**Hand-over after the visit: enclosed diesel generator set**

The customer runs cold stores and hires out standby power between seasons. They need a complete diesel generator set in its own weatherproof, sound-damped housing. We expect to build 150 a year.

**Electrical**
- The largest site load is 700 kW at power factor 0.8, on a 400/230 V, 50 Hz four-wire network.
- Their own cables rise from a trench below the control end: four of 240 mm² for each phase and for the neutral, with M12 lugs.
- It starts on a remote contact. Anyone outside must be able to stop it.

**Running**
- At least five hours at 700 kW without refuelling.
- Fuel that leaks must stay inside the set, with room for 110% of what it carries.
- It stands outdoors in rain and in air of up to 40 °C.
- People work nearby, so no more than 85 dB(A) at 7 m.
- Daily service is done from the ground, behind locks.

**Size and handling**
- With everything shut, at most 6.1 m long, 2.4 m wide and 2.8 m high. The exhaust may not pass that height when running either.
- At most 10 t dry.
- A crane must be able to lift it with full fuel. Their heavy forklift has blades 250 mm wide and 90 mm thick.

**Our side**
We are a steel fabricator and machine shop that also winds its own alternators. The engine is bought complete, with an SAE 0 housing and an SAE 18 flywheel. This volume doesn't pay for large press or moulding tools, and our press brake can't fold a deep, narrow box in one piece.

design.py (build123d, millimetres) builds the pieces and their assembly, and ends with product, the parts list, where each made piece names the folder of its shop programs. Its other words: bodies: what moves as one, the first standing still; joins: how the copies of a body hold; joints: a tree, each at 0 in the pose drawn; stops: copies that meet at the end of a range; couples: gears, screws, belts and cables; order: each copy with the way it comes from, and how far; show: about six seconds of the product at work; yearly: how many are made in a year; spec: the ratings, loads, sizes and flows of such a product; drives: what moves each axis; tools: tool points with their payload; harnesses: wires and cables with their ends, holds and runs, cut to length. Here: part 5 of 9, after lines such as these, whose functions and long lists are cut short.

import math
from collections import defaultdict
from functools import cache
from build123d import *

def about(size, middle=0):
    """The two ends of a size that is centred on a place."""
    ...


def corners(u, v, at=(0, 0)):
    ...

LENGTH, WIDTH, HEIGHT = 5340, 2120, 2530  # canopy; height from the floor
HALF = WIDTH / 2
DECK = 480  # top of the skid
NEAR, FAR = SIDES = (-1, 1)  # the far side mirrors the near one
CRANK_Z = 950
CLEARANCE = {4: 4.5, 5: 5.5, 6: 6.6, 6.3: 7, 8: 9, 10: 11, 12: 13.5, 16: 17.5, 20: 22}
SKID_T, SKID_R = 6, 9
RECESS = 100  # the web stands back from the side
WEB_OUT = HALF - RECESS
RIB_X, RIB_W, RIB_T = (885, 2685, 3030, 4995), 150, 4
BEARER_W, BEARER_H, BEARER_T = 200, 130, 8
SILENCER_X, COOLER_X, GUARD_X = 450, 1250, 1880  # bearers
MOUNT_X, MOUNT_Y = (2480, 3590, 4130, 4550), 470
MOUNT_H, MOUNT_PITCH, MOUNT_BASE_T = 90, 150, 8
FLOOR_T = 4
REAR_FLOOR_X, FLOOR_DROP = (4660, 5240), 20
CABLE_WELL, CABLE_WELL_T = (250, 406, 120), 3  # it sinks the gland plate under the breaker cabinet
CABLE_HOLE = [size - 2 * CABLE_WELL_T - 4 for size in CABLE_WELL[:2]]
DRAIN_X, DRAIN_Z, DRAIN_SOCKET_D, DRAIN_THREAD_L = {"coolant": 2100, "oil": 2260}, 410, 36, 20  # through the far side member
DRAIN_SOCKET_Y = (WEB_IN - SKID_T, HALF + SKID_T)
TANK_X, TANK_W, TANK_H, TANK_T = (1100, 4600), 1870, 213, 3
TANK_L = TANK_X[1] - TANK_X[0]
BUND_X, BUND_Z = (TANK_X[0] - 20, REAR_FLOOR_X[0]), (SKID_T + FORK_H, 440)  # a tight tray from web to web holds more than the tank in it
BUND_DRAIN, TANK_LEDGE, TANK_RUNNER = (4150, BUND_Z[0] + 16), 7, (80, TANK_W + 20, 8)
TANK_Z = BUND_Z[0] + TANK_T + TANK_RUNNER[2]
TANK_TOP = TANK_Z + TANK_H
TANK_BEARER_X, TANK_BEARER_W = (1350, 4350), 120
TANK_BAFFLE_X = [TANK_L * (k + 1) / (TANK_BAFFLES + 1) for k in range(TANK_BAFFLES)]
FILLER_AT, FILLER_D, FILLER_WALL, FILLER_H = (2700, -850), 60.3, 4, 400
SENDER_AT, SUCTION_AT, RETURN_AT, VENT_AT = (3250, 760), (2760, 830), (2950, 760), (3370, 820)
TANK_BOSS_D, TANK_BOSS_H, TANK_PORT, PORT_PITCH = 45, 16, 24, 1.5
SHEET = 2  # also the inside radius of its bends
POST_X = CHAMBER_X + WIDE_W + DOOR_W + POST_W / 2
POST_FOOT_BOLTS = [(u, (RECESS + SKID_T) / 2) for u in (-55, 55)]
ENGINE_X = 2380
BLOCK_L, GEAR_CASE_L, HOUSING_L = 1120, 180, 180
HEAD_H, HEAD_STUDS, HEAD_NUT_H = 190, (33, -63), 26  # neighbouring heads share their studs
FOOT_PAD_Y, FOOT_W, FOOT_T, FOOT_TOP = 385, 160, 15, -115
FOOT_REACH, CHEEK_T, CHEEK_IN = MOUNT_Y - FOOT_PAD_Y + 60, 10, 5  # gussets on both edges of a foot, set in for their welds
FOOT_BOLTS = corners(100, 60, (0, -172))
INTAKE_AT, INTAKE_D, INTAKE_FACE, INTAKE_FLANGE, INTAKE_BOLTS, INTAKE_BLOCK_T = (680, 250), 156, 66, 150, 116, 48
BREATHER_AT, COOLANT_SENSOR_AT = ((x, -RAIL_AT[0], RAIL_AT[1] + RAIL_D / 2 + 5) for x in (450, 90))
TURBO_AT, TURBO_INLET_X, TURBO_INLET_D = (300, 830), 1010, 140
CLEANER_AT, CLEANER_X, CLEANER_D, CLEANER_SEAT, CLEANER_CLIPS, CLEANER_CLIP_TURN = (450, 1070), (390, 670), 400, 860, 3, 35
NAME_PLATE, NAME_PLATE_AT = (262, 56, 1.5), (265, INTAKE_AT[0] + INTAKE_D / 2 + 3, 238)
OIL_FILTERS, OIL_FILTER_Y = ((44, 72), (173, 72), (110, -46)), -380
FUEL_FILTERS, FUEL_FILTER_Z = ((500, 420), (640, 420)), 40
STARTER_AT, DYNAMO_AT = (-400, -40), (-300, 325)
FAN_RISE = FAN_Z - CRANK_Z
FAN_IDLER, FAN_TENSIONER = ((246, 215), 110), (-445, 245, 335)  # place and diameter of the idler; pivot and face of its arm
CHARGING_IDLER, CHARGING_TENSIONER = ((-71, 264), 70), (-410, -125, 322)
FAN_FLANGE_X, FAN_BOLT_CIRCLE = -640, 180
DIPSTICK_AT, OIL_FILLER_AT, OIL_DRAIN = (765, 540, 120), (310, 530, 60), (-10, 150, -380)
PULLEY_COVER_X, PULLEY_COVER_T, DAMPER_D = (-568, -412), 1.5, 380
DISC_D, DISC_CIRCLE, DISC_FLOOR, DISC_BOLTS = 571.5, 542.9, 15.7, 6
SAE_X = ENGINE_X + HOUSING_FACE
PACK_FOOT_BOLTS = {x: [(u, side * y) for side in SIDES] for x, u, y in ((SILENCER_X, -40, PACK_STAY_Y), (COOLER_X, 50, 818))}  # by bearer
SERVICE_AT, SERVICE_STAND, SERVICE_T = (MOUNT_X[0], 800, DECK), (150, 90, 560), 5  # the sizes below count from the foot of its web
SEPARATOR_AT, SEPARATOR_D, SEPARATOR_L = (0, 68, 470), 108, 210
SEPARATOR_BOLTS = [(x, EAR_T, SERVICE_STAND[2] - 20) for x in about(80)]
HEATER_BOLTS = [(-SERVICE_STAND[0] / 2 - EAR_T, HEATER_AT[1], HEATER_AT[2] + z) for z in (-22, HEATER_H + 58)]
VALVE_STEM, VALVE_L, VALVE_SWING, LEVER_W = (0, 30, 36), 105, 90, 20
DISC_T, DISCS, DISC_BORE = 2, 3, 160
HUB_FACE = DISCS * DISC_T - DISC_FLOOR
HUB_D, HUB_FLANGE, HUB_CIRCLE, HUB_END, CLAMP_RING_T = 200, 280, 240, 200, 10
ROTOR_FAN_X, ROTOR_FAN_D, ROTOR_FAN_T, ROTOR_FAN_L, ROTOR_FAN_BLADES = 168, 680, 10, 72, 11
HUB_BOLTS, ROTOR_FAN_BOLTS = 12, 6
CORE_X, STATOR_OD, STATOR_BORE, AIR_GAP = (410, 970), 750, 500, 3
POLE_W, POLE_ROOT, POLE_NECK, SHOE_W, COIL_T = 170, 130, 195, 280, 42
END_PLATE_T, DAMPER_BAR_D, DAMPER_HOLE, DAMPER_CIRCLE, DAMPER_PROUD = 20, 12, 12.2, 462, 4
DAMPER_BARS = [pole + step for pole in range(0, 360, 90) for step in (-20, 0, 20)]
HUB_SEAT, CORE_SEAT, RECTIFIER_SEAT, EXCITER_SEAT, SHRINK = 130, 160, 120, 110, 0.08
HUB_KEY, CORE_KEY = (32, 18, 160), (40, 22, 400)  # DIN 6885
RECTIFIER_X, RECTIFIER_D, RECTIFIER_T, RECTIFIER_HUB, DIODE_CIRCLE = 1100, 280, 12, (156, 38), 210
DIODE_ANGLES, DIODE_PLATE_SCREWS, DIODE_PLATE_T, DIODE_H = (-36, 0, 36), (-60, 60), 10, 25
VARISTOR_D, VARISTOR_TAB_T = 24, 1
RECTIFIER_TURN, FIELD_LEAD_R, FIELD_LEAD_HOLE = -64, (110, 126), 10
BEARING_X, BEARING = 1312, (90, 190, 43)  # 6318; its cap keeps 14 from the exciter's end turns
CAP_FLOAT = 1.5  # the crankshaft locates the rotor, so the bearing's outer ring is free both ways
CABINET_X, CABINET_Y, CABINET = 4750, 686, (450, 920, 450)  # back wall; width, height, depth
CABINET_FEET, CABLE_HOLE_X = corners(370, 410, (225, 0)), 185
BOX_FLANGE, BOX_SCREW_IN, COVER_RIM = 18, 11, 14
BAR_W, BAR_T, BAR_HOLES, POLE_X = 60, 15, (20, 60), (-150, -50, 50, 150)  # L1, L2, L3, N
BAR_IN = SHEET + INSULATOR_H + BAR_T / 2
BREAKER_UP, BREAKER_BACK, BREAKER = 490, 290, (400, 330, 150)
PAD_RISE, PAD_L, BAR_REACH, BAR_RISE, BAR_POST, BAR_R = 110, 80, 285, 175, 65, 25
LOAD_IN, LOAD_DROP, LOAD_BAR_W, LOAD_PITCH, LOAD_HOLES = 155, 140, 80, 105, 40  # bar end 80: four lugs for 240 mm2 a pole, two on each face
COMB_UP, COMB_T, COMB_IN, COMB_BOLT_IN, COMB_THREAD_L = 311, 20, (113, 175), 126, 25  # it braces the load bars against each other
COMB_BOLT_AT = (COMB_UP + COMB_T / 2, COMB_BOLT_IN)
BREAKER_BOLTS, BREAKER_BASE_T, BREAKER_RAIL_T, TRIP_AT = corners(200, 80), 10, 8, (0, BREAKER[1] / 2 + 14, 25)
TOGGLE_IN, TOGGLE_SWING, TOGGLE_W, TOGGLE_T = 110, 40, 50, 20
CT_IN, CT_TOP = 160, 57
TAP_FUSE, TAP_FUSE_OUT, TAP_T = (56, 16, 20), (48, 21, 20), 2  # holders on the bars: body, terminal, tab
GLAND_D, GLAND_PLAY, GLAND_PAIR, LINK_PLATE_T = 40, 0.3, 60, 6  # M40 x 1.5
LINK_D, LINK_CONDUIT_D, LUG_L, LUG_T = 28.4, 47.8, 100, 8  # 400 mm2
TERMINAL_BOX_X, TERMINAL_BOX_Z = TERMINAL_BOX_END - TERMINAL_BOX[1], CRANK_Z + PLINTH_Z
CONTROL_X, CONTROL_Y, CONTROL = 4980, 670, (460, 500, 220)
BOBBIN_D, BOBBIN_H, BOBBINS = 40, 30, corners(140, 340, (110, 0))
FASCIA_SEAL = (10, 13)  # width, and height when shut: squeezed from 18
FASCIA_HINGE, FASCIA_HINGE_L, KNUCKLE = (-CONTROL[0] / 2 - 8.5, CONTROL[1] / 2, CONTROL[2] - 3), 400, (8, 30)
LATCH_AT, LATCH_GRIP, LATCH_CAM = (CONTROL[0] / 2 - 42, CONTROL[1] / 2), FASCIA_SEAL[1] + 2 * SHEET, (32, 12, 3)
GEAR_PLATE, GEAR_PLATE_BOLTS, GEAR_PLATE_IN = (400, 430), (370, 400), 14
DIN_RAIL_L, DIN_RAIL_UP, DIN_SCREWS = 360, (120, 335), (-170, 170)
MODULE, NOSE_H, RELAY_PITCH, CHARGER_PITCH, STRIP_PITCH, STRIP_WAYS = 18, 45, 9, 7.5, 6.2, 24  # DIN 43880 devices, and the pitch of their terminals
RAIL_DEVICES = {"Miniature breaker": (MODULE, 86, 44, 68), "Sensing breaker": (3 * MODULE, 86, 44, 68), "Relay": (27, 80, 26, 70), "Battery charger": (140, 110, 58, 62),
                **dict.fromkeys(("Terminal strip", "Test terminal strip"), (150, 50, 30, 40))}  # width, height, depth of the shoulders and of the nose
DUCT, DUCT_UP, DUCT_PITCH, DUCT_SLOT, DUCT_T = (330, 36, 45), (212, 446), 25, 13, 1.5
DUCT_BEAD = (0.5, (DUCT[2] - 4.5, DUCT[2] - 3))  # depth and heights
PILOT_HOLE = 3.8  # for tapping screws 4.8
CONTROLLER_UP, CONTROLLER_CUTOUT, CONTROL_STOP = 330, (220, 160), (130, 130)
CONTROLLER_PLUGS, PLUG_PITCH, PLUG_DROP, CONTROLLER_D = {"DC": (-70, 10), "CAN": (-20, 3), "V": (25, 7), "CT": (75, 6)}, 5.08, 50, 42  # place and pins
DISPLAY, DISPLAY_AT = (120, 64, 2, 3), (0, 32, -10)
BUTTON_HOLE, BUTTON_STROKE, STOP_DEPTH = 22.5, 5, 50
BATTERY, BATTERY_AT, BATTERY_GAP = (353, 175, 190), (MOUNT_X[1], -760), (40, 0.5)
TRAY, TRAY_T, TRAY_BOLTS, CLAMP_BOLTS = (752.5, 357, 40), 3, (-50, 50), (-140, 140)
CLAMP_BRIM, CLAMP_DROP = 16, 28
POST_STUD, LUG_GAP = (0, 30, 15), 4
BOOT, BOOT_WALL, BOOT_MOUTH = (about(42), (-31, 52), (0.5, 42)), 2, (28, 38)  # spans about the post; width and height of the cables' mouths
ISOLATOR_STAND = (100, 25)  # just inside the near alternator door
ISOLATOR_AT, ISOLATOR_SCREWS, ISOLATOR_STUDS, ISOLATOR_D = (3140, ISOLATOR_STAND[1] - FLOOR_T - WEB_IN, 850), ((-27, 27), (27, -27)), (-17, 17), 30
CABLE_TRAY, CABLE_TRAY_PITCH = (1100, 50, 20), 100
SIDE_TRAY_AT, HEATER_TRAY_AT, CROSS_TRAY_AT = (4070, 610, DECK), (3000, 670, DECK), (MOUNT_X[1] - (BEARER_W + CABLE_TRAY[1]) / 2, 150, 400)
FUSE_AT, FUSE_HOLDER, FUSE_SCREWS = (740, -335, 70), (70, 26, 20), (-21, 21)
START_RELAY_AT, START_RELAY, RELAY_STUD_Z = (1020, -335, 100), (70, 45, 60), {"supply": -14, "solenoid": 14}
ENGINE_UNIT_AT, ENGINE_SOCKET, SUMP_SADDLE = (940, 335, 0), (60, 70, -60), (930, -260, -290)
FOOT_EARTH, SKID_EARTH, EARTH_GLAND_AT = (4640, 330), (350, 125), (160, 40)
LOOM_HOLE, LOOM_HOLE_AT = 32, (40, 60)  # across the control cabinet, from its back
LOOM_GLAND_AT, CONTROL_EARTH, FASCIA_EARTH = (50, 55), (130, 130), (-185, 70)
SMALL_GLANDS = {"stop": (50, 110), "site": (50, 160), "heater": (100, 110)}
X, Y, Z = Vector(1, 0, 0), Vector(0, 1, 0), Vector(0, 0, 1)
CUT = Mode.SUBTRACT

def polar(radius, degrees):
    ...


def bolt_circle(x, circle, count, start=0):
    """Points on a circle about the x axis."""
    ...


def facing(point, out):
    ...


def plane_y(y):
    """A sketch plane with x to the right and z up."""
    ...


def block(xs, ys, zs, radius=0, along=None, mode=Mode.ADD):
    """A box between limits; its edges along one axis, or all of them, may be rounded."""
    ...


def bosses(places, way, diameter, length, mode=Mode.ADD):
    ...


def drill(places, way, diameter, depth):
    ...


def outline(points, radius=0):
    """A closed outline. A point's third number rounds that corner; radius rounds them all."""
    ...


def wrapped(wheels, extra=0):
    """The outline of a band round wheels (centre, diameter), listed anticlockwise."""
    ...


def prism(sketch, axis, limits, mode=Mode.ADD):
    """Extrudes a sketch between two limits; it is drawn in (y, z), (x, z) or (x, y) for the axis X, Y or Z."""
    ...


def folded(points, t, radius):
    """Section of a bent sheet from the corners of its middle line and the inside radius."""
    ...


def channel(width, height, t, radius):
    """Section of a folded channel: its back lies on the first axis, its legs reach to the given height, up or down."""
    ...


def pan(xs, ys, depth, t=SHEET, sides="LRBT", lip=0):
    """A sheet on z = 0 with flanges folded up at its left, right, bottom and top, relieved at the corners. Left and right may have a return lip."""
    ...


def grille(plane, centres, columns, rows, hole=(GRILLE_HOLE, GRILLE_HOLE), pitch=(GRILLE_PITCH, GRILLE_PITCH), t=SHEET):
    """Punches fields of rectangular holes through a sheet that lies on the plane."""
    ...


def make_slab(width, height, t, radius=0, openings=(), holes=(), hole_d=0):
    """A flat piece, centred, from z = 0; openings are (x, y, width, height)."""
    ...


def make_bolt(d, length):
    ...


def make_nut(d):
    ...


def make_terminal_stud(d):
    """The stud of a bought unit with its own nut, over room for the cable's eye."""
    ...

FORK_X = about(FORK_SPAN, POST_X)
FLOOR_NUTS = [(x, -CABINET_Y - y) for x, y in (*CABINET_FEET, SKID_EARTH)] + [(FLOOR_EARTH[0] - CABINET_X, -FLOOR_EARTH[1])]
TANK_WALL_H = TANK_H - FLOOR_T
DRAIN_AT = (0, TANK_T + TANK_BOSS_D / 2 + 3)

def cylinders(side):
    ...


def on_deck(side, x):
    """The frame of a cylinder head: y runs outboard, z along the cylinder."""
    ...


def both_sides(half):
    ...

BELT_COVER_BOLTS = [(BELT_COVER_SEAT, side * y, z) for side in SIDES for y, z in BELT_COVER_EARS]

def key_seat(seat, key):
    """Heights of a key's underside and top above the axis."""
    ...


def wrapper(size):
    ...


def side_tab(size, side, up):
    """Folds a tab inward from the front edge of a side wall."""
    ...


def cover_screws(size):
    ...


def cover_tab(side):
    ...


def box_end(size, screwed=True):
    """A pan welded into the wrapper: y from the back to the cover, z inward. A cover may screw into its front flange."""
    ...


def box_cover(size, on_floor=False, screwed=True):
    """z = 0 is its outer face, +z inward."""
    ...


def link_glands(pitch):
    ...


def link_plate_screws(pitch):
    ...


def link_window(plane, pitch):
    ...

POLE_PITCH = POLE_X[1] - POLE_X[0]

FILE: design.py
POST_UP = BREAKER_UP + PAD_RISE + BAR_T + BAR_POST
INCOMING_UP = BREAKER_UP + PAD_RISE + BAR_T + BAR_RISE - BAR_HOLES[0]
EARTH_BAR, EARTH_UP, EARTH_BOLTS, EARTH_HOLES = (400, 40, 15), 60, (-180, 180), range(-125, 126, 50)
CABINET_LOOM_HOLE = (CONTROL_Y - CABINET_Y + LOOM_HOLE_AT[0], CONTROL_X - CABINET_X + LOOM_HOLE_AT[1])


def make_cabinet_side():
    width, height, depth = CABINET
    with BuildPart() as wall:
        block((width / 2 - SHEET, width / 2), (0, height), (SHEET, depth))
        drill([(width / 2, *COMB_BOLT_AT)], -X, CLEARANCE[10], SHEET)
        cover_tab(FAR)
    return wall.part


def make_breaker_cabinet():
    """Back and one side; it is too deep to fold in one, so the other side is welded on."""
    width, height, depth = CABINET
    with BuildPart() as cabinet:
        prism(folded([((SHEET - width) / 2, depth), ((SHEET - width) / 2, SHEET / 2), (width / 2, SHEET / 2)], SHEET, SHEET), Y, (0, height))
        drill([(x, POST_UP, 0) for x in POLE_X] + [(x, EARTH_UP, 0) for x in EARTH_BOLTS], Z, CLEARANCE[10], SHEET)
        drill([(-width / 2, *EARTH_GLAND_AT)], X, 32 + GLAND_PLAY, SHEET)
        drill([(-width / 2, *COMB_BOLT_AT)], X, CLEARANCE[10], SHEET)
        cover_tab(NEAR)
    return cabinet.part


def make_cabinet_floor():
    with BuildPart() as floor:
        box_end(CABINET, screwed=False)
        block(about(CABLE_HOLE[1]), about(CABLE_HOLE[0], CABLE_HOLE_X), (0, SHEET), 15, Axis.Z, CUT)
        drill([(-y, x, 0) for x, y in (*CABINET_FEET, SKID_EARTH)], Z, CLEARANCE[10], SHEET)
    return floor.part


def make_cabinet_top():
    with BuildPart() as top:
        box_end(CABINET)
        link_window(Plane((0, BAR_IN, 0), x_dir=X, z_dir=-Z), POLE_PITCH)
        drill([(*CABINET_LOOM_HOLE, 0)], Z, LOOM_HOLE, SHEET)
        drill([(CONTROL_Y - CABINET_Y + y, CONTROL_X - CABINET_X + x, 0) for x, y in BOBBINS], Z, CLEARANCE[8], SHEET)
    return top.part


def make_breaker_cover():
    with BuildPart() as cover:
        box_cover(CABINET, on_floor=True)
        block(about(124), about(164, BREAKER_UP), (0, SHEET), 6, Axis.Z, CUT)
        grille(Plane.XY, [(0, 110), (0, CABINET[1] - 110)], 24, 1, (6, 80), (15, 90))
    return cover.part

def make_breaker_rail():
    """z = 0 is the face that the breaker sits on."""
    with BuildPart() as rail:
        prism(channel(140, -60, BREAKER_RAIL_T, 1.5 * BREAKER_RAIL_T), X, about(CABINET[0] - 2 * SHEET))
        drill([(x, y, 0) for x, y in BREAKER_BOLTS], -Z, 10, BREAKER_RAIL_T)
    return rail.part


PAD_HOLE_IN = [BAR_REACH - e for e in BAR_HOLES]


def make_breaker():
    """Four poles with rear terminals, threaded M12; z = 0 is its back."""
    width, height, depth = BREAKER
    with BuildPart() as breaker:
        block(about(width), about(height), (0, depth), 8, Axis.Z)
        block(about(120), about(160), (depth, depth + 16), 6, Axis.Z)
        block(about(24, TRIP_AT[0]), (height / 2, TRIP_AT[1]), about(16, TRIP_AT[2]))  # terminals of the shunt trip
        block(about(240), (-150, -100), (depth - 4, depth), 4, Axis.Z, CUT)
        bosses([(x, -125, depth - 4) for x in spaced(4, 50)], Z, 20, 3)  # dials of the trip unit
        for x in POLE_X:
            block(about(70, x), (height / 2 - 6, height / 2), (50, 120), mode=CUT)  # mouth of the arc chute
            for y in about(2 * PAD_RISE):
                block(about(BAR_W, x), about(BAR_T, y), (-PAD_L, 0))
        drill([(x, -height / 2, z - BREAKER_BACK) for x in POLE_X for z in PAD_HOLE_IN], Y, 12, height)
        drill([(x, y, 0) for x, y in BREAKER_BOLTS], Z, CLEARANCE[10], depth)
        drill([(x, y, BREAKER_BASE_T) for x, y in BREAKER_BOLTS], Z, 28, depth)
        edge = [Vector(TOGGLE_T / 2, z).rotate(Axis.Z, -TOGGLE_SWING / 2) + Vector(0, TOGGLE_IN) for z in (0, 90)]
        prism(outline(both_sides([(p.X, p.Y) for p in edge])), X, about(TOGGLE_W + 0.4), CUT)
        drill([(-TOGGLE_W / 2 - 0.2, 0, TOGGLE_IN)], X, 40.2, TOGGLE_W + 0.4)
    return breaker.part


def make_toggle():
    with BuildPart() as toggle:
        block(about(TOGGLE_W), about(TOGGLE_T), (0, 115))
        fillet(toggle.edges().group_by(Axis.Z)[-1], 6)
        bosses([(-TOGGLE_W / 2, 0, 0)], X, 40, TOGGLE_W)
    return toggle.part


def make_breaker_bar():
    """y = 0 is the middle of the leg on the breaker's pad, z = 0 the cabinet's back."""
    with BuildPart() as bar:
        prism(folded([(0, BAR_REACH), (0, BAR_IN), (BAR_RISE, BAR_IN)], BAR_T, BAR_R), X, about(BAR_W))
        drill([(0, -BAR_T / 2, z) for z in PAD_HOLE_IN], Y, CLEARANCE[12], BAR_T)
        drill([(0, BAR_RISE - e, BAR_IN - BAR_T / 2) for e in BAR_HOLES], Z, CLEARANCE[12], BAR_T)  # bar end 60
        drill([(0, BAR_POST, BAR_IN - BAR_T / 2)], Z, CLEARANCE[10], BAR_T)
    return bar.part


def load_bar_shift(pole):
    """The bars stand further apart than the poles, to keep 25 between them."""
    return pole * (LOAD_PITCH - POLE_PITCH) / POLE_PITCH


def load_holes(pole):
    return [(x, e - LOAD_DROP, LOAD_IN - BAR_T / 2) for x in about(LOAD_HOLES, load_bar_shift(pole)) for e in BAR_HOLES]  # bar end 80


def make_load_bar(pole):
    """As the breaker bar, but it hangs down."""
    with BuildPart() as bar:
        prism(folded([(0, BAR_REACH), (0, LOAD_IN), (-LOAD_DROP, LOAD_IN)], BAR_T, BAR_R), X, about(LOAD_BAR_W, load_bar_shift(pole)))
        drill([(0, -BAR_T / 2, z) for z in PAD_HOLE_IN], Y, CLEARANCE[12], BAR_T)
        drill(load_holes(pole), Z, CLEARANCE[12], BAR_T)
    return bar.part


def make_bar_comb():
    """It lies flat; y counts from the cabinet's back."""
    length = CABINET[0] - 2 * SHEET
    with BuildPart() as brace:
        block(about(length), COMB_IN, (0, COMB_T))
        for x in spaced(len(POLE_X), LOAD_PITCH):
            block(about(LOAD_BAR_W + 1, x), (LOAD_IN - BAR_T, COMB_IN[1] + BAR_T), (0, COMB_T), 7, Axis.Z, CUT)
        for side in SIDES:
            drill([(side * length / 2, COMB_BOLT_IN, COMB_T / 2)], -side * X, 10, COMB_THREAD_L)
    return brace.part


def make_current_transformer():
    with BuildPart() as transformer:
        block(about(90), about(86), about(44), 12, Axis.Z)
        block(about(44), (43, CT_TOP), about(24), 3, Axis.Y)  # secondary terminals
        block(about(BAR_W + 2), about(BAR_T + 2), about(44), mode=CUT)  # window for a bar 60 x 15
        for way in SIDES:  # clamping screws
            block(about(16), (way * 12, way * 20), (22, 36))
            bosses([(0, way * BAR_T / 2, 30)], way * Y, 5, 18)
    return transformer.part


def make_sensing_fuse():
    """Its tab lies under a bolt of the bar, so that no thin wire is unfused."""
    (length, width, height), (_, y, _) = TAP_FUSE, TAP_FUSE_OUT
    with BuildPart() as holder:
        block(about(20), (-10, y), (0, TAP_T), 4, Axis.Z)
        block((0, length), about(width, y), (0, height), 2, Axis.Z)
        block((4, 40), about(width - 4, y), (height, height + 5), 2, Axis.Z)  # fuse carrier
        drill([(0, 0, 0)], Z, CLEARANCE[10], TAP_T)
    return holder.part


def make_earth_bar():
    length, width, t = EARTH_BAR
    with BuildPart() as bar:
        block(about(length), about(width), (0, t))
        drill([(x, 0, 0) for x in (*EARTH_BOLTS, *EARTH_HOLES)], Z, 10, t)
    return bar.part


def make_control_cabinet():
    with BuildPart() as cabinet:
        wrapper(CONTROL)
        side_tab(CONTROL, FAR, LATCH_AT[1])
        drill([(x, y, 0) for x, y in corners(*GEAR_PLATE_BOLTS, (0, CONTROL[1] / 2))], Z, CLEARANCE[8], SHEET)
        drill([(-CONTROL[0] / 2, *LOOM_GLAND_AT)], X, 32 + GLAND_PLAY, SHEET)
        drill([(-CONTROL[0] / 2, *at) for at in SMALL_GLANDS.values()], X, 20 + GLAND_PLAY, SHEET)
    return cabinet.part


def make_control_end(floor):
    with BuildPart() as end:
        box_end(CONTROL, screwed=False)
        if floor:
            drill([(y, x, 0) for x, y in BOBBINS], Z, CLEARANCE[8], SHEET)
            drill([(-LOOM_HOLE_AT[0], LOOM_HOLE_AT[1], 0)], Z, LOOM_HOLE, SHEET)
    return end.part


def make_control_fascia():
    with BuildPart() as fascia:
        box_cover(CONTROL, screwed=False)
        block(about(CONTROLLER_CUTOUT[0]), about(CONTROLLER_CUTOUT[1], CONTROLLER_UP), (0, SHEET), mode=CUT)
        drill([(*CONTROL_STOP, 0), (-LATCH_AT[0], LATCH_AT[1], 0)], Z, BUTTON_HOLE, SHEET)
    return fascia.part


def make_fascia_hinge(leaf):
    """About its axis, along y. The base lies on the cabinet's side and has the pins and the stops; the leaf lies on the fascia's rim."""
    (d, length), wall = KNUCKLE, -FASCIA_HINGE[0] - CONTROL[0] / 2
    seats, r = about(FASCIA_HINGE_L - 2 * length), d / 2
    with BuildPart() as half:
        if leaf:
            block((r - SHEET, r), about(FASCIA_HINGE_L), (r + 0.5, COVER_RIM))
            for y in seats:
                block((r - SHEET, r), (y, y + length), (0, d))
            bosses([(0, y, 0) for y in seats], Y, d, length)
            drill([(0, y, 0) for y in seats], Y, r + 0.1, length - 5)
        else:
            block((wall - SHEET, wall), about(FASCIA_HINGE_L), (-26, -SHEET))
            for y in seats:
                block((0, wall), (y - length, y), (-r, -SHEET))
                block((-12, 0), (y - length, y), about(d - 2 * SHEET))
            bosses([(0, y, 0) for y in seats], -Y, d, length)
            bosses([(0, y, 0) for y in seats], Y, r, length - 8)
    return half.part


def make_fascia_seal():
    (width, height, _), (strip, t) = CONTROL, FASCIA_SEAL
    return make_slab(width, height, t, openings=[(0, 0, width - 2 * strip, height - 2 * strip)])


def make_latch_body():
    """z = 0 is the fascia's face, +z inward. Its lug stops the cam both ways."""
    _, width, t = LATCH_CAM
    with BuildPart() as body:
        bosses([(0, 0, -8)], Z, 22, 8 + SHEET)
        bosses([(0, 0, SHEET)], Z, 28, LATCH_GRIP - SHEET - 0.2)
        block((width / 2, 9.5), (-9.5, -width / 2), (SHEET, LATCH_GRIP + t))
        drill([(0, 0, -8)], Z, 10.1, LATCH_GRIP + 8)
    return body.part


def make_latch_cam():
    """With its spindle and wing."""
    reach, width, t = LATCH_CAM
    with BuildPart() as cam:
        block((-11, reach), about(width), (LATCH_GRIP, LATCH_GRIP + t), 1, Axis.Z)
        bosses([(0, 0, -9)], Z, 10, LATCH_GRIP + 9)
        bosses([(0, 0, -8.2)], -Z, 20, 4)
        block(about(19), about(5), (-26, -10), 2)
    return cam.part


def make_gear_plate():
    with BuildPart() as plate:
        block(about(GEAR_PLATE[0]), about(GEAR_PLATE[1]), (0, SHEET), 5, Axis.Z)
        drill([(x, y, 0) for x, y in corners(*GEAR_PLATE_BOLTS)], Z, CLEARANCE[8], SHEET)
        drill([(x, y - CONTROL[1] / 2, 0) for x in DIN_SCREWS for y in DIN_RAIL_UP], Z, PILOT_HOLE, SHEET)
    return plate.part


DIN_W, DIN_TROUGH, DIN_H = 35, 27, 7.5  # hat rail EN 60715


def make_din_rail():
    web = DIN_TROUGH / 2
    with BuildPart() as rail:
        prism(outline(both_sides([(web, 0), (web, DIN_H - 1), (DIN_W / 2, DIN_H - 1), (DIN_W / 2, DIN_H), (web - 1, DIN_H), (web - 1, 1)])), X, about(DIN_RAIL_L))
        drill([(x, 0, 0) for x in DIN_SCREWS], Z, 5.3, 1)
    return rail.part


def rail_device(piece, screws, screw_d=6):
    """A modular body with a DIN foot, and a terminal screw on both shoulders at each x; z = 0 lies on the rail's lips."""
    (width, height, shoulder, nose), lip = RAIL_DEVICES[piece], DIN_W / 2 + 0.1
    brow = min(NOSE_H, height - 30) / 2
    half = [(lip, 0), (lip, -1.2), (lip - 1.5, -1.2), (lip, -4.5), (height / 2, -4.5), (height / 2, shoulder), (brow, shoulder), (brow, nose)]
    prism(outline(both_sides(half)), X, about(width))
    drill([(x, y, shoulder) for x in screws for y in about(height - 16)], -Z, screw_d, 6)
    return width, nose


def spaced(count, pitch):
    return [(k - (count - 1) / 2) * pitch for k in range(count)]


def make_miniature_breaker(piece):
    poles = spaced(RAIL_DEVICES[piece][0] // MODULE, MODULE)
    with BuildPart() as breaker:
        width, nose = rail_device(piece, poles)
        bosses([(x - 5, -6, nose - 3) for x in poles], X, 14, 10)
        block(about(width - 4), (-3, 2), (nose + 1, nose + 10), 1.5, Axis.X)  # toggle
    return breaker.part


def make_relay():
    with BuildPart() as relay:
        _, nose = rail_device("Relay", about(RELAY_PITCH))
        block(about(6), about(NOSE_H + 4), (RAIL_DEVICES["Relay"][2], nose + 2), 1.5, Axis.X)  # retaining clip
    return relay.part


def make_charger():
    with BuildPart() as charger:
        _, nose = rail_device("Battery charger", spaced(3, CHARGER_PITCH), 4)
        add([Solid.make_box(3, 22, 12, Plane((side * 42 + x - 1.5, y - 11, nose - 12))) for side in SIDES for x in spaced(5, 9) for y in about(78)], mode=CUT)  # vents
    return charger.part


def make_terminal_strip(shorted=()):
    """A slide shorts each of these terminals to the next, before a current transformer's circuit is opened."""
    with BuildPart() as strip:
        _, nose = rail_device("Terminal strip", spaced(STRIP_WAYS, STRIP_PITCH), 4)
        add([Solid.make_box(0.6, NOSE_H, 2, Plane((x - 0.3, -NOSE_H / 2, nose - 2))) for x in spaced(STRIP_WAYS - 1, STRIP_PITCH)], mode=CUT)
        for way in shorted:
            block(about(2 * STRIP_PITCH - 2, spaced(STRIP_WAYS - 1, STRIP_PITCH)[way - 1]), about(9), (nose - 2, nose + 5), 1, Axis.Z)
    return strip.part


def make_duct():
    length, width, height = DUCT
    with BuildPart() as duct:
        block(about(length), about(width), (0, height))
        block(about(length), about(width - 2 * DUCT_T), (DUCT_T, height), mode=CUT)
        for k in range(-6, 7):
            block(about(DUCT_SLOT, k * DUCT_PITCH), about(width), (8, height), mode=CUT)
        for y in about(width):
            block(about(length), about(2 * DUCT_BEAD[0], y), DUCT_BEAD[1], mode=CUT)
    return duct.part


def make_duct_lid():
    length, width, height = DUCT
    with BuildPart() as lid:
        block(about(length), about(width + 2 * DUCT_T), (height - 5, height + DUCT_T))
        block(about(length), about(width), (height - 5, height), mode=CUT)
        for y in about(width):
            block(about(length), about(2 * DUCT_BEAD[0], y), DUCT_BEAD[1])
    return lid.part


def make_grommet():
    """It sits in a sheet between z = 0 and its thickness, and goes in with its cone first."""
    bore, neck = LOOM_HOLE / 2 - 2.5, LOOM_HOLE / 2
    with BuildPart() as grommet:
        with BuildSketch(Plane.XZ):
            Polygon((bore, -2.5), (neck + 3, -2.5), (neck + 3, 0), (neck, 0), (neck, SHEET), (neck + 1.2, SHEET), (neck - 0.5, SHEET + 4), (bore, SHEET + 4), align=None)
        revolve(axis=Axis.Z)
    return grommet.part


def make_cable_tray():
    """A tie goes through each pair of slots."""
    length, width, height = CABLE_TRAY
    with BuildPart() as tray:
        prism(channel(width, height, SHEET, SHEET), X, about(length))
        grille(Plane.XY, [(0, 0)], length // CABLE_TRAY_PITCH, 2, (20, 6), (CABLE_TRAY_PITCH, 18))
    return tray.part


def make_controller():
    """z = 0 is the fascia's face, +z inward."""
    width, height = CONTROLLER_CUTOUT
    with BuildPart() as controller:
        block(about(width + 22), about(height + 22), (-10, 0), 10, Axis.Z)
        block(about(width - 0.6), about(height - 0.6), (0, CONTROLLER_D))
        for x, pins in CONTROLLER_PLUGS.values():
            block(about(pins * PLUG_PITCH + 0.6, -x), about(15.5, -PLUG_DROP), (CONTROLLER_D - 8, CONTROLLER_D), mode=CUT)
        for way in SIDES:  # fixing clips
            prism(outline([(way * (width / 2 - 1), SHEET), (way * (width / 2 + 0.7), SHEET), (way * (width / 2 - 1), 16)]), Y, about(100))
        add(Pos(DISPLAY_AT) * make_slab(*DISPLAY), mode=CUT)
        bosses([(x, -52, -10) for x in range(-80, 81, 40)], -Z, 22, 2)
    return controller.part


def make_stop_body():
    """22 mm device; z = 0 is the panel's face, +z outward."""
    with BuildPart() as body:
        bosses([(0, 0, 0)], Z, 60, 1.5)
        bosses([(0, 0, 0)], Z, 30, 14)
        bosses([(0, 0, 0)], -Z, 22, 16)
        block(about(15), about(15), (-STOP_DEPTH, -16))  # contacts
        drill([(0, 0, 14)], -Z, 12.1, 8)
        drill([(0, 0, 6)], -Z, 16.1, 4 + BUTTON_STROKE)
    return body.part


def make_stop_head():
    with BuildPart() as head:
        bosses([(0, 0, 14 + BUTTON_STROKE)], Z, 40, 14)
        fillet(head.edges().sort_by(Axis.Z)[-1], 8)
        bosses([(0, 0, 2)], Z, 12, 18)
        bosses([(0, 0, 2)], Z, 16, 4)
    return head.part


BATTERY_POSTS = ((135, -55, 19.5), (-135, -55, 17.9))  # plus and minus, taper 1 in 9


def battery_post(d):
    return Solid.make_cone(d / 2, (d - 17 / 9) / 2, 17)


def make_post_clamp(d):
    top = POST_STUD[2]
    with BuildPart() as clamp:
        prism(wrapped([((0, 0), 30), (POST_STUD[:2], 24)]), Z, (1, top))
        block(about(16), (-27, 0), (1, top), 3, Axis.X)
        block(about(3), (-27, 0), (1, top), mode=CUT)
        add(battery_post(d), mode=CUT)
        add([facing((8, -20, 8), X) * make_bolt(6, 22), facing((-8, -20, 8), -X) * make_nut(6), Pos(POST_STUD) * make_terminal_stud(10)])
    return clamp.part


def make_post_boot():
    """A soft cover over a post clamp, with a mouth for each way that a cable may leave. Its socket is pushed onto the stud's nut."""
    (xs, ys, (low, high)), (width, height), wall = BOOT, BOOT_MOUTH, BOOT_WALL
    with BuildPart() as boot:
        block(xs, ys, (low, high), 5, Axis.Z)
        chamfer(boot.edges().group_by(Axis.Z)[-1], wall)
        block((xs[0] + wall, xs[1] - wall), (ys[0] + wall, ys[1] - wall), (low, high - wall), 3, Axis.Z, CUT)
        block(xs, about(width, POST_STUD[1]), (low, height), mode=CUT)
        block(about(width), (POST_STUD[1], ys[1]), (low, height), mode=CUT)
        bosses([(*POST_STUD[:2], high - wall)], -Z, 22, 16)
        add(Pos(POST_STUD) * make_terminal_stud(10), mode=CUT)
    return boot.part


def make_isolator():
    """z = 0 is the panel's face, +z outward."""
    with BuildPart() as switch:
        add(make_slab(72, 72, 5, 8, holes=ISOLATOR_SCREWS, hole_d=CLEARANCE[5]))
        bosses([(0, 0, -ISOLATOR_D)], Z, 58, ISOLATOR_D + 16)
        block(about(14), about(62), (16, 40), 5)
        add([facing((0, v, -ISOLATOR_D), -Z) * make_terminal_stud(10) for v in ISOLATOR_STUDS])
    return switch.part


def make_isolator_stand():
    """A channel with its legs welded to the skid's web; the origin is the switch's seat, between them."""
    width, depth = ISOLATOR_STAND
    with BuildPart() as stand:
        prism(Pos(0, FLOOR_T) * channel(width, -depth, FLOOR_T, FLOOR_T), Z, (TANK_TOP + 20 - ISOLATOR_AT[2], 45))
        drill([(0, 0, 0)], Y, 59, FLOOR_T)
        drill([(u, 0, v) for u, v in ISOLATOR_SCREWS], Y, 5, FLOOR_T)
    return stand.part


def make_fuse_holder():
    length, width, height = FUSE_HOLDER
    with BuildPart() as holder:
        add(make_slab(16, FUSE_SCREWS[1] - FUSE_SCREWS[0] + 14, 3, 5, holes=[(0, v) for v in FUSE_SCREWS], hole_d=CLEARANCE[5]))
        block(about(length), about(width), (0, height), 3, Axis.Z)
    return holder.part


def make_battery():
    length, width, height = BATTERY
    with BuildPart() as battery:
        block(about(length - 10), about(width - 10), (0, height), 4, Axis.Z)
        for ledge in ((0, 10.5), (height - 28, height)):  # hold-down ledge and lid
            block(about(length), about(width), ledge, 4)
        bosses([(x, 45, height) for x in spaced(6, 54)], Z, 26, 3)  # cell plugs
        block(about(190), about(22, -10), (height, height + 4), 8, Axis.Z)  # folded handle
        add([Pos(x, y, height) * battery_post(d) for x, y, d in BATTERY_POSTS])
    return battery.part


def make_battery_tray():
    with BuildPart() as tray:
        pan(about(TRAY[0]), about(TRAY[1]), TRAY[2], TRAY_T)
        drill([(0, y, 0) for y in TRAY_BOLTS + CLAMP_BOLTS], Z, CLEARANCE[10], TRAY_T)
    return tray.part


def make_battery_clamp():
    """A hat section: its brims lie on the batteries at z = 0 and its trough keeps them apart."""
    web, brim, top = (BATTERY_GAP[0] - BATTERY_GAP[1] - TRAY_T) / 2, BATTERY_GAP[0] / 2 + CLAMP_BRIM, TRAY_T / 2
    half = [(web, top - CLAMP_DROP), (web, top), (brim, top)]
    with BuildPart() as clamp:
        prism(folded([(-u, v) for u, v in reversed(half)] + half, TRAY_T, TRAY_T), Y, about(2 * BATTERY[1]))
        drill([(0, y, -CLAMP_DROP) for y in CLAMP_BOLTS], Z, CLEARANCE[10], TRAY_T)
    return clamp.part


# ================================================================ where each copy sits, what it is joined to, and when it goes in
PLACES, BODIES, JOINS, JOINTS, STOPS, LAID = defaultdict(list), defaultdict(list), [], [], [], {}
HERE, FLIPPED = Location(), Rot(180, 0, 0)


def outward(side):
    """Turns +y toward that side."""
    return Rot(0, 0, 0 if side == FAR else 180)


def side_wall(side, x, z=0):
    return Plane((x, side * HALF, z), x_dir=side * X, z_dir=-side * Y).location


def end_wall(x, y, z=0):
    inward = -1 if x else 1
    return Plane((x, y, z), x_dir=inward * Y, z_dir=inward * X).location


def handed(side, piece):
    return f"{'Near' if side == NEAR else 'Far'} {piece}"


class Group:
    """A sub-assembly. Places and ways are given in its own frame."""

    def __init__(self, name, frame=HERE, body=None):
        self.name, self.frame, self.body, self.steps = name, frame, body, []

    def way(self, way):
        return [round(v, 4) for v in Plane(self.frame).from_local_coords(Vector(way)) - self.frame.position]

    def place(self, piece, places, body=None):
        names = []
        for at in places if isinstance(places, list) else [places]:
            PLACES[piece].append(self.frame * at)
            names.append(f"{piece}-{len(PLACES[piece])}")
        if body or self.body:
            BODIES[body or self.body] += names
        return names

    def step(self, names, way=None, travel=0):
        if isinstance(way, str):
            self.steps.append({"put": names, "in_place": way})
        elif isinstance(way, list):
            self.steps.append({"put": names, "path": [self.way(move) for move in way if move.length]})
        else:
            self.steps.append({"put": names, **({"from": self.way(way), "travel": travel} if travel else {})})

    def put(self, piece, places=HERE, way=None, travel=0, to=(), by="weld", body=None):
        names = self.place(piece, places, body)
        self.step(names, way, travel)
        JOINS.extend([other, name, by] for name in names for other in to)
        return names

    def bolt(self, piece, points, out, grip=0, then=(), body=None, nut=None):
        """Bolts whose heads bear at the points and face out; with a grip, a nut follows on the far side. then: the further moves that lead away from the hole."""
        thread, length = piece.split()[-1].split("x")
        self.put(piece, [facing(p, out) for p in points], [out * (float(length) + 2), *then], body=body)
        if grip:
            self.put(nut or f"Nut {thread}", [facing(Vector(p) - out * grip, -out) for p in points], [-out * (float(length) - grip + 2), *then], body=body)

    def bolt_flange(self, piece, points, out, grip=0, away=60):
        """A ring of bolts round a pipe or housing: each comes in from its own side."""
        centre = sum(map(Vector, points), Vector()) / len(points)
        for p in points:
            self.bolt(piece, [p], out, grip, [(Vector(p) - centre).normalized() * away])

    def fit(self, group, way=None, travel=0):
        self.steps.append({"group": group.name, "steps": group.steps})
        self.step([f"@{group.name}"], way, travel)

    def wire(self, *harnesses):
        """These harnesses are laid at this point of the order."""
        LAID.update(dict.fromkeys(harnesses, self.steps[-1]["put"][0]))


def lay_out_tank():
    tank = Group("fuel tank", Pos(TANK_X[0], 0, TANK_Z))
    tub = tank.put("Tank tub")
    tank.put("Tank front end", HERE, Z, 250, tub)
    rear = tank.put("Tank rear end", Pos(TANK_L - TANK_T), Z, 250, tub)
    baffles = tank.put("Tank baffle", [Pos(x) for x in TANK_BAFFLE_X], Z, 250, tub)
    top = tank.put("Tank top", Pos(0, 0, TANK_WALL_H), Z, 50, tub + rear + baffles + ["Tank front end-1"])
    tank.put("Filler neck", Pos(FILLER_AT[0] - TANK_X[0], FILLER_AT[1], TANK_H), Z, 50, top)
    ports = {name: Pos(x - TANK_X[0], y, TANK_H) for name, (x, y) in (("Level sender", SENDER_AT), ("Suction tube", SUCTION_AT), ("Return tube", RETURN_AT), ("Tank vent", VENT_AT))}
    tank.put("Tank boss", list(ports.values()), Z, 50, top)
    drain = facing((TANK_L, *DRAIN_AT), X)
    socket = tank.put("Drain socket", drain, X, 50, rear)
    runners = tank.put("Tank runner", [Pos(x - TANK_X[0], 0, -TANK_RUNNER[2]) for x in TANK_BEARER_X], -Z, 50, tub)
    bund = tank.put("Bund floor", Pos(BUND_X[0] - TANK_X[0], 0, BUND_Z[0] - TANK_Z), -Z, 350, runners)
    tank.put("Rear bulkhead", Pos(BUND_X[1] - TANK_X[0]), X, 100, bund + socket)
    mouths = {name: at * Pos(0, 0, TANK_BOSS_H) for name, at in ports.items()} | {"Drain plug": drain * Pos(0, 0, DRAIN_SOCKET_Y[1] - DRAIN_SOCKET_Y[0])}
    return tank, {name: tank.frame * at for name, at in mouths.items()}


def lay_out_skid(genset):
    """All that reaches from web to web is set against the far side member in a jig; the near one is then drawn up to it."""
    far = genset.put("Far side member", Pos(0, WEB_OUT))
    tunnels = genset.put("Fork tunnel", [Pos(x, 0, BUND_Z[0]) for x in FORK_X], -Y, 200, far)
    across = [genset.put("Fork tunnel floor", Pos(x), -Y, 2 * WIDTH, [tunnel, *far])[0] for x, tunnel in zip(FORK_X, tunnels)]
    landing = [-Y * 20, Z * 500]
    bearers = genset.put("Tank bearer", [Pos(x, 0, BUND_Z[0]) for x in TANK_BEARER_X], landing, to=far)
    (tank, ports), bund = lay_out_tank(), ["Bund floor-1", "Rear bulkhead-1"]
    genset.fit(tank, landing)
    JOINS.extend([bund[0], under, "weld"] for under in bearers + tunnels)
    JOINS.extend([wall, *far, "weld"] for wall in bund)
    across += genset.put("Front floor", Pos((BUND_X[0] + SKID_T) / 2, 0, TANK_TOP - FLOOR_DROP), landing, to=far + bund[:1])
    mounted = genset.put("Mount bearer", [Pos(x, 0, DECK) for x in MOUNT_X if x != BATTERY_AT[0]], landing, to=far)
    for piece, x in (("Guard bearer", GUARD_X), ("Battery bearer", BATTERY_AT[0])):
        across += genset.put(piece, Pos(x, 0, DECK), landing, to=far)
    for piece, x in (("Silencer bearer", SILENCER_X), ("Cooler bearer", COOLER_X)):
        bearer = Group(piece.lower(), Pos(x, 0, DECK))
        across += bearer.put(piece, to=far)
        bearer.put("Large weld nut", [facing((u, y, -BEARER_T), -Z) for u, y in PACK_FOOT_BOLTS[x]], -Z, BEARER_H, across[-1:])
        genset.fit(bearer, landing)
    floor = Group("rear floor", Pos(CABINET_X, 0, DECK) * FLIPPED)
    plate = floor.put("Rear floor", to=far + bund[1:])
    floor.put("Weld nut", [Pos(x, y, FLOOR_T) for x, y in FLOOR_NUTS], Z, 100, plate)
    floor.put("Cable well", Pos(CABLE_HOLE_X, -CABINET_Y, FLOOR_T + CABLE_WELL[2]) * FLIPPED, Z, 100, plate)
    genset.fit(floor, landing)
    members = genset.put("Near side member", Pos(0, -WEB_OUT), -Y, 200, tunnels + bearers + bund + mounted + across + plate) + far
    for side, member in zip(SIDES, members):
        deck = Group(handed(side, "deck").lower())
        rail = deck.put(handed(side, "deck rail"), Pos(0, side * WEB_OUT), to=[member])
        deck.put("Post pad", Pos(POST_X, side * (HALF - POST_FOOT_BOLTS[0][1]), DECK - SKID_T) * outward(side) * FLIPPED, -Z, 160, [*rail, member])
        genset.fit(deck, Z, 160)
        genset.put("Skid rib", [Pos(x, side * HALF) * outward(-side) for x in RIB_X], side * Y, 150, [member])
        genset.put("Skid toe", [Pos(x, side * (HALF - RECESS / 2)) * Rot(0, 0, turn) for x, turn in ((0, 0), (LENGTH, 180))], side * Y, 150, [member])
    genset.put("Front end member", HERE, Z, 300, members)
    genset.put("Rear end member", Pos(LENGTH) * Rot(0, 0, 180), Z, 300, members)
    outlet = facing((BUND_DRAIN[0], WEB_OUT, BUND_DRAIN[1]), Y)
    genset.put("Tank boss", outlet, Y, 130, far)
    genset.put("Cable tray", Pos(*SIDE_TRAY_AT), Z, 100, mounted[1:] + ["Battery bearer-1"])
    genset.put("Cable tray", Pos(*CROSS_TRAY_AT) * Rot(0, 0, 90), Z, 200, ["Battery bearer-1"])
    genset.put("Cable tray", Pos(*HEATER_TRAY_AT), Z, 100, mounted[:1] + ["Battery bearer-1"])
    genset.put("Isolator stand", Pos(ISOLATOR_AT), Z, 150, members[:1])
    genset.put("Service stand", Pos(SERVICE_AT), Z, 50, mounted[:1])
    genset.put("Drain socket", [facing((x, DRAIN_SOCKET_Y[0], DRAIN_Z), Y) for x in DRAIN_X.values()], Y, 130, [members[1], "Far deck rail-1"])
    fit_saddles(genset, ["Guard bearer-1"], [DRAIN_SADDLE])
    for piece, at in ports.items():
        genset.put(piece, at, Plane(at).z_dir, 20 if piece == "Drain plug" else 400)
    genset.put("Drain plug", outlet * Pos(0, 0, TANK_BOSS_H), Y, 130)
    genset.put("Filler cap", Pos(*FILLER_AT, TANK_TOP + FILLER_H), Z, 30)
    mounts = [(x, side * MOUNT_Y) for x in MOUNT_X for side in SIDES]
    genset.put("Vibration mount", [Pos(x, y, DECK) for x, y in mounts], Z, 200)
    genset.bolt("Bolt M12x20", [(x, v, DECK + MOUNT_BASE_T) for x, y in mounts for v in about(MOUNT_PITCH, y)], Z)


def lay_out_service_side(genset):
    """Oil and coolant drain through valves to plugs outside; the stand carries the fuel's water separator and the coolant heater."""
    for fluid, x in DRAIN_X.items():
        name, inner = f"{fluid} drain", Plane((x, DRAIN_SOCKET_Y[0], DRAIN_Z), x_dir=X, z_dir=-Y).location
        pair = genset.place("Drain valve", inner) + genset.place("Drain valve lever", inner, name)
        genset.step(pair, -Y, 20)
        add_joint(name, "hinge", "frame", inner * Pos(VALVE_STEM), Y, [0, VALVE_SWING], [pair, pair], holds_by=pair)
        genset.put("Drain plug", facing((x, DRAIN_SOCKET_Y[1], DRAIN_Z), Y), Y, 20)
    stand = Group(genset.name, Pos(SERVICE_AT))
    stand.step(stand.place("Water separator", HERE) + stand.place("Separator bowl", Pos(Vector(SEPARATOR_AT) - Z * SEPARATOR_L)), Y, 100)
    stand.bolt("Bolt M8x16", SEPARATOR_BOLTS, Y)
    stand.put("Coolant heater", HERE, -X, 100)
    stand.bolt("Bolt M8x16", HEATER_BOLTS, -X)
    genset.steps += stand.steps

def lay_out_engine():
    engine = Group("engine", Pos(ENGINE_X, 0, CRANK_Z))
    parts = [name for piece in ("Engine block", "Oil sump", "Flywheel housing", "Thermostat housing", "Thermostat bracket", "Water pump", "Boost pipes",
                                "Pulley cover", "Injector line") for name in engine.place(piece, HERE)]
    for side in SIDES:
        heads = [on_deck(side, x) for x in cylinders(side)]
        parts += engine.place("Cylinder head", heads) + engine.place("Rocker cover", [at * Pos(0, 0, HEAD_H) for at in heads])
        for piece in ("intake manifold", "exhaust manifold", "turbocharger", "compressor"):
            parts += engine.place(handed(side, piece), HERE)
        parts += engine.place("Intake block", facing((INTAKE_FACE, side * INTAKE_AT[0], INTAKE_AT[1]), -X))
        cleaner = Pos(0, side * CLEANER_AT[0], CLEANER_AT[1])
        lean = math.degrees(math.atan2(TURBO_AT[1] - CLEANER_AT[1], side * (TURBO_AT[0] - CLEANER_AT[0])))
        parts += engine.place("Air cleaner", cleaner) + engine.place("Intake hose", cleaner * Rot(lean, 0, 0))
        parts += engine.place("Cleaner clip", [cleaner * Rot(k * 360 / CLEANER_CLIPS - side * CLEANER_CLIP_TURN, 0, 0) for k in range(CLEANER_CLIPS)])
    parts += engine.place("Oil filter", [facing((x, OIL_FILTER_Y, z), -Y) for x, z in OIL_FILTERS])
    parts += engine.place("Breather", Pos(BREATHER_AT)) + engine.place("Breather pipe", HERE)
    parts += engine.place("Dipstick", Pos(DIPSTICK_AT)) + engine.place("Name plate", plane_y(-NAME_PLATE_AT[1]).location * Pos(NAME_PLATE_AT[::2]))
    parts += engine.place("Fuel filter", [facing((x, y, FUEL_FILTER_Z), -Z) for x, y in FUEL_FILTERS])
    parts += engine.place("Starter", Pos(BLOCK_L, *STARTER_AT)) + engine.place("Start relay", Pos(START_RELAY_AT)) + engine.place("Engine control unit", Pos(*ENGINE_UNIT_AT))
    parts += engine.place("Charging alternator", Pos(0, *DYNAMO_AT)) + engine.place("Charging pulley", Pos(0, *DYNAMO_AT), "charging pulley")
    parts += engine.place("Crankshaft", HERE, "rotor") + engine.place("Fan hub", Pos(0, 0, FAN_RISE), "fan")
    for belt, (at, _) in (("Fan", FAN_IDLER), ("Charging", CHARGING_IDLER)):
        parts += engine.place(f"{belt} belt tensioner", HERE) + engine.place(f"{belt} idler", Pos(0, *at), f"{belt.lower()} idler")
    engine.step(parts)
    engine.put("Fan belt", HERE, "wound")
    engine.put("Charging belt", HERE, "wound")
    for side in SIDES:
        engine.put(handed(side, "belt cover"), HERE, [-X * 5, side * Y * 400])
    engine.bolt("Bolt M8x12", [Vector(at) - X * PULLEY_COVER_T for at in BELT_COVER_BOLTS], -X)
    for side in SIDES:
        feet = [x - ENGINE_X for x in MOUNT_X[:2]]
        for x in feet:
            foot = Group(f"engine foot {len(PLACES['Engine foot']) + 1}", engine.frame * Pos(x, side * FOOT_PAD_Y) * outward(side))
            angle = foot.put("Engine foot")
            for way in SIDES:
                foot.put("Engine foot gusset", Pos(way * (FOOT_W + CHEEK_T) / 2), way * X, 30, angle)
            engine.fit(foot, side * Y, 400)
        engine.bolt("Bolt M16x40", [(x + u, side * (FOOT_PAD_Y + FOOT_T), z) for x in feet for u, z in FOOT_BOLTS], side * Y)
    engine.put("Fuse holder", Plane(FUSE_AT, x_dir=X, z_dir=-Y).location, -Y, 100)
    engine.bolt("Screw M5x10", [Vector(FUSE_AT) + (0, -3, v) for v in FUSE_SCREWS], -Y)
    engine.wire("engine")
    engine.put("Cooling fan", Pos(FAN_FLANGE_X, 0, FAN_RISE), -X, 100, body="fan")
    engine.bolt("Bolt M12x30", [(x, y, z + FAN_RISE) for x, y, z in bolt_circle(FAN_FLANGE_X - 10, FAN_BOLT_CIRCLE, 6)], -X, body="fan")
    return engine


ALTERNATOR, RECTIFIER, DIODES = Pos(SAE_X, 0, CRANK_Z), Pos(RECTIFIER_X) * Rot(RECTIFIER_TURN, 0, 0), ("Reverse diode", "Forward diode")


def lay_out_rotor(frame):
    rotor, middle = Group("alternator rotor", frame, "rotor"), sum(CORE_X) / 2
    shaft = rotor.put("Rotor shaft")
    rotor.put("Core key", Pos(middle, 0, key_seat(CORE_SEAT, CORE_KEY)[0]), Z, 40)
    poles = Group("pole stack", frame, "rotor")
    core = poles.put("Rotor core", to=shaft, by="press")
    bars = poles.put("Damper bar", [Pos(CORE_X[0] - END_PLATE_T - DAMPER_PROUD, *polar(DAMPER_CIRCLE / 2, angle)) for angle in DAMPER_BARS], X, 620)
    for x, way in ((CORE_X[0] - END_PLATE_T, -X), (CORE_X[1], X)):
        poles.put("Rotor end plate", Pos(x), way, 40, bars)
    rotor.fit(poles, X, 980)
    coils = rotor.put("Field coil", [Pos(middle) * Rot(90 * k, 0, 0) for k in range(4)], "wound", to=core + ["Rotor end plate-1", "Rotor end plate-2"], by="glue")
    braces = rotor.put("Coil brace", [Rot(90 * k, 0, 0) * Plane.YZ.offset(middle).location for k in range(4)], X, 370)
    JOINS.extend([brace, coil, "glue"] for brace, coil in zip(braces, coils))
    for x, way in zip(CORE_X, (-X, X)):  # braces and rings are driven on before the rotor is impregnated
        rotor.put("Coil retaining ring", facing(X * x + way * (END_PLATE_T + COIL_T), -way), way, 400, coils, "glue")
    rectifier, face = Group("rotating rectifier", frame * RECTIFIER, "rotor"), RECTIFIER_T + DIODE_PLATE_T
    rectifier.put("Rectifier disc", to=shaft, by="press")
    rectifier.put("Diode plate", [Pos(RECTIFIER_T) * Rot(turn, 0, 0) for turn in (0, 180)], X, 60)
    rectifier.put("Varistor", Pos(face), X, 60)
    screws = [polar(side * DIODE_CIRCLE / 2, a) for side in SIDES for a in DIODE_PLATE_SCREWS]
    rectifier.bolt("Screw M6x20", [(face + VARISTOR_TAB_T * (z < 0), y, z) for y, z in screws], X)
    for side, diode in zip(SIDES, DIODES):
        rectifier.put(diode, [facing((face, *polar(side * DIODE_CIRCLE / 2, a)), X) for a in DIODE_ANGLES], X, 20)
    rotor.fit(rectifier, X, 260)
    armature = Group("exciter armature", frame, "rotor")
    stack = armature.put("Exciter rotor core", to=shaft, by="press")
    armature.put("Exciter rotor winding", HERE, "wound", to=stack, by="glue")
    rotor.fit(armature, X, 200)
    rotor.wire("rotor")
    rotor.put("Bearing cap", Pos(BEARING_X - CAP_FLOAT), X, 70, body="frame")
    rings = rotor.place("Bearing inner ring", facing((BEARING_X, 0, 0), X)) + rotor.place("Bearing outer ring", facing((BEARING_X, 0, 0), X), "frame")
    rotor.step(rings, X, 60)
    JOINS.append([rings[0], *shaft, "press"])
    rotor.put("Hub key", Pos(HUB_END / 2, 0, key_seat(HUB_SEAT, HUB_KEY)[0]), Z, 200)
    hub = Group("coupling hub", frame, "rotor")
    hub.put("Coupling hub", to=shaft, by="press")
    hub.put("Rotor fan", Pos(ROTOR_FAN_X), X, 50)
    hub.bolt("Bolt M12x30", bolt_circle(ROTOR_FAN_X + ROTOR_FAN_T, HUB_CIRCLE, ROTOR_FAN_BOLTS), X)
    rotor.fit(hub, -X, 260)
    for k in range(DISCS):
        rotor.put("Coupling disc", Pos(HUB_FACE - (k + 1) * DISC_T), -X, 20)
    rotor.put("Clamp ring", Pos(-DISC_FLOOR), -X, 20)
    rotor.bolt("Bolt M16x40", bolt_circle(-DISC_FLOOR - CLAMP_RING_T, HUB_CIRCLE, HUB_BOLTS), -X)
    return rotor


def box_places(size):
    """Places of an enclosure's first end, second end and cover."""
    return Plane((0, 0, 0), x_dir=-X, z_dir=Y).location, Plane((0, size[1], 0), x_dir=X, z_dir=-Y).location, Pos(0, 0, size[2] + SHEET) * Rot(0, 180, 0)


def close_box(genset, cover, frame, size, way_out):
    box = Group(genset.name, frame)
    box.put(cover, box_places(size)[2], way_out)
    box.bolt("Tapping screw 4.8x9.5", [(x, y, size[2] + SHEET) for x, y in cover_screws(size)], Z)
    genset.steps += box.steps


def fit_link_plate(box, piece, plane, pitch):
    plate = Group(piece.lower(), box.frame * plane.location)
    plate.put(piece)
    plate.put("Conduit fitting", [Pos(u, v, LINK_PLATE_T) for u, v in link_glands(pitch)], Z, 20)
    box.fit(plate, plane.z_dir, 20)
    box.bolt("Screw M6x8", [plane.from_local_coords((u, v, -SHEET)) for u, v in link_plate_screws(pitch)], -plane.z_dir, then=[-plane.z_dir * BOX_FLANGE])


def fit_gland(box, piece, thread, at):
    """In the wall toward the alternator."""
    box.put(piece, facing(at, -X), -X, 20)
    box.put(f"Locknut M{thread}", facing(Vector(at) + X * SHEET, X), X, 20)


def fit_saddles(group, sheet, saddles):
    for at, out, along in saddles:
        group.put("Tie saddle", Plane(at, x_dir=along, z_dir=out).location, out, 25, sheet)


def fit_earth_stud(group, sheet, at, out):
    group.put("Earth stud", facing(at, out), out, 25, sheet)
    group.put("Nut M6", facing(at, out), out, 25)


def fit_lugs(group, hole, along, *way_out):
    """Two lugs on the faces of a bar that stands across x, and their bolt."""
    for out in (-X, X):
        group.put("Power lug", Plane(Vector(hole) + out * BAR_T / 2, x_dir=along, z_dir=out).location, [out * 2, *way_out[0]])
    group.bolt("Bolt M12x45", [Vector(hole) - X * (BAR_T / 2 + LUG_T)], -X, BAR_T + 2 * LUG_T, way_out[-1], nut="Bar nut")


TERMINAL_BOX_FRAME = Plane((TERMINAL_BOX_X, 0, TERMINAL_BOX_Z), x_dir=-Y, z_dir=Z).location
CABINET_FRAME = Plane((CABINET_X, CABINET_Y, DECK), x_dir=Y, z_dir=X).location
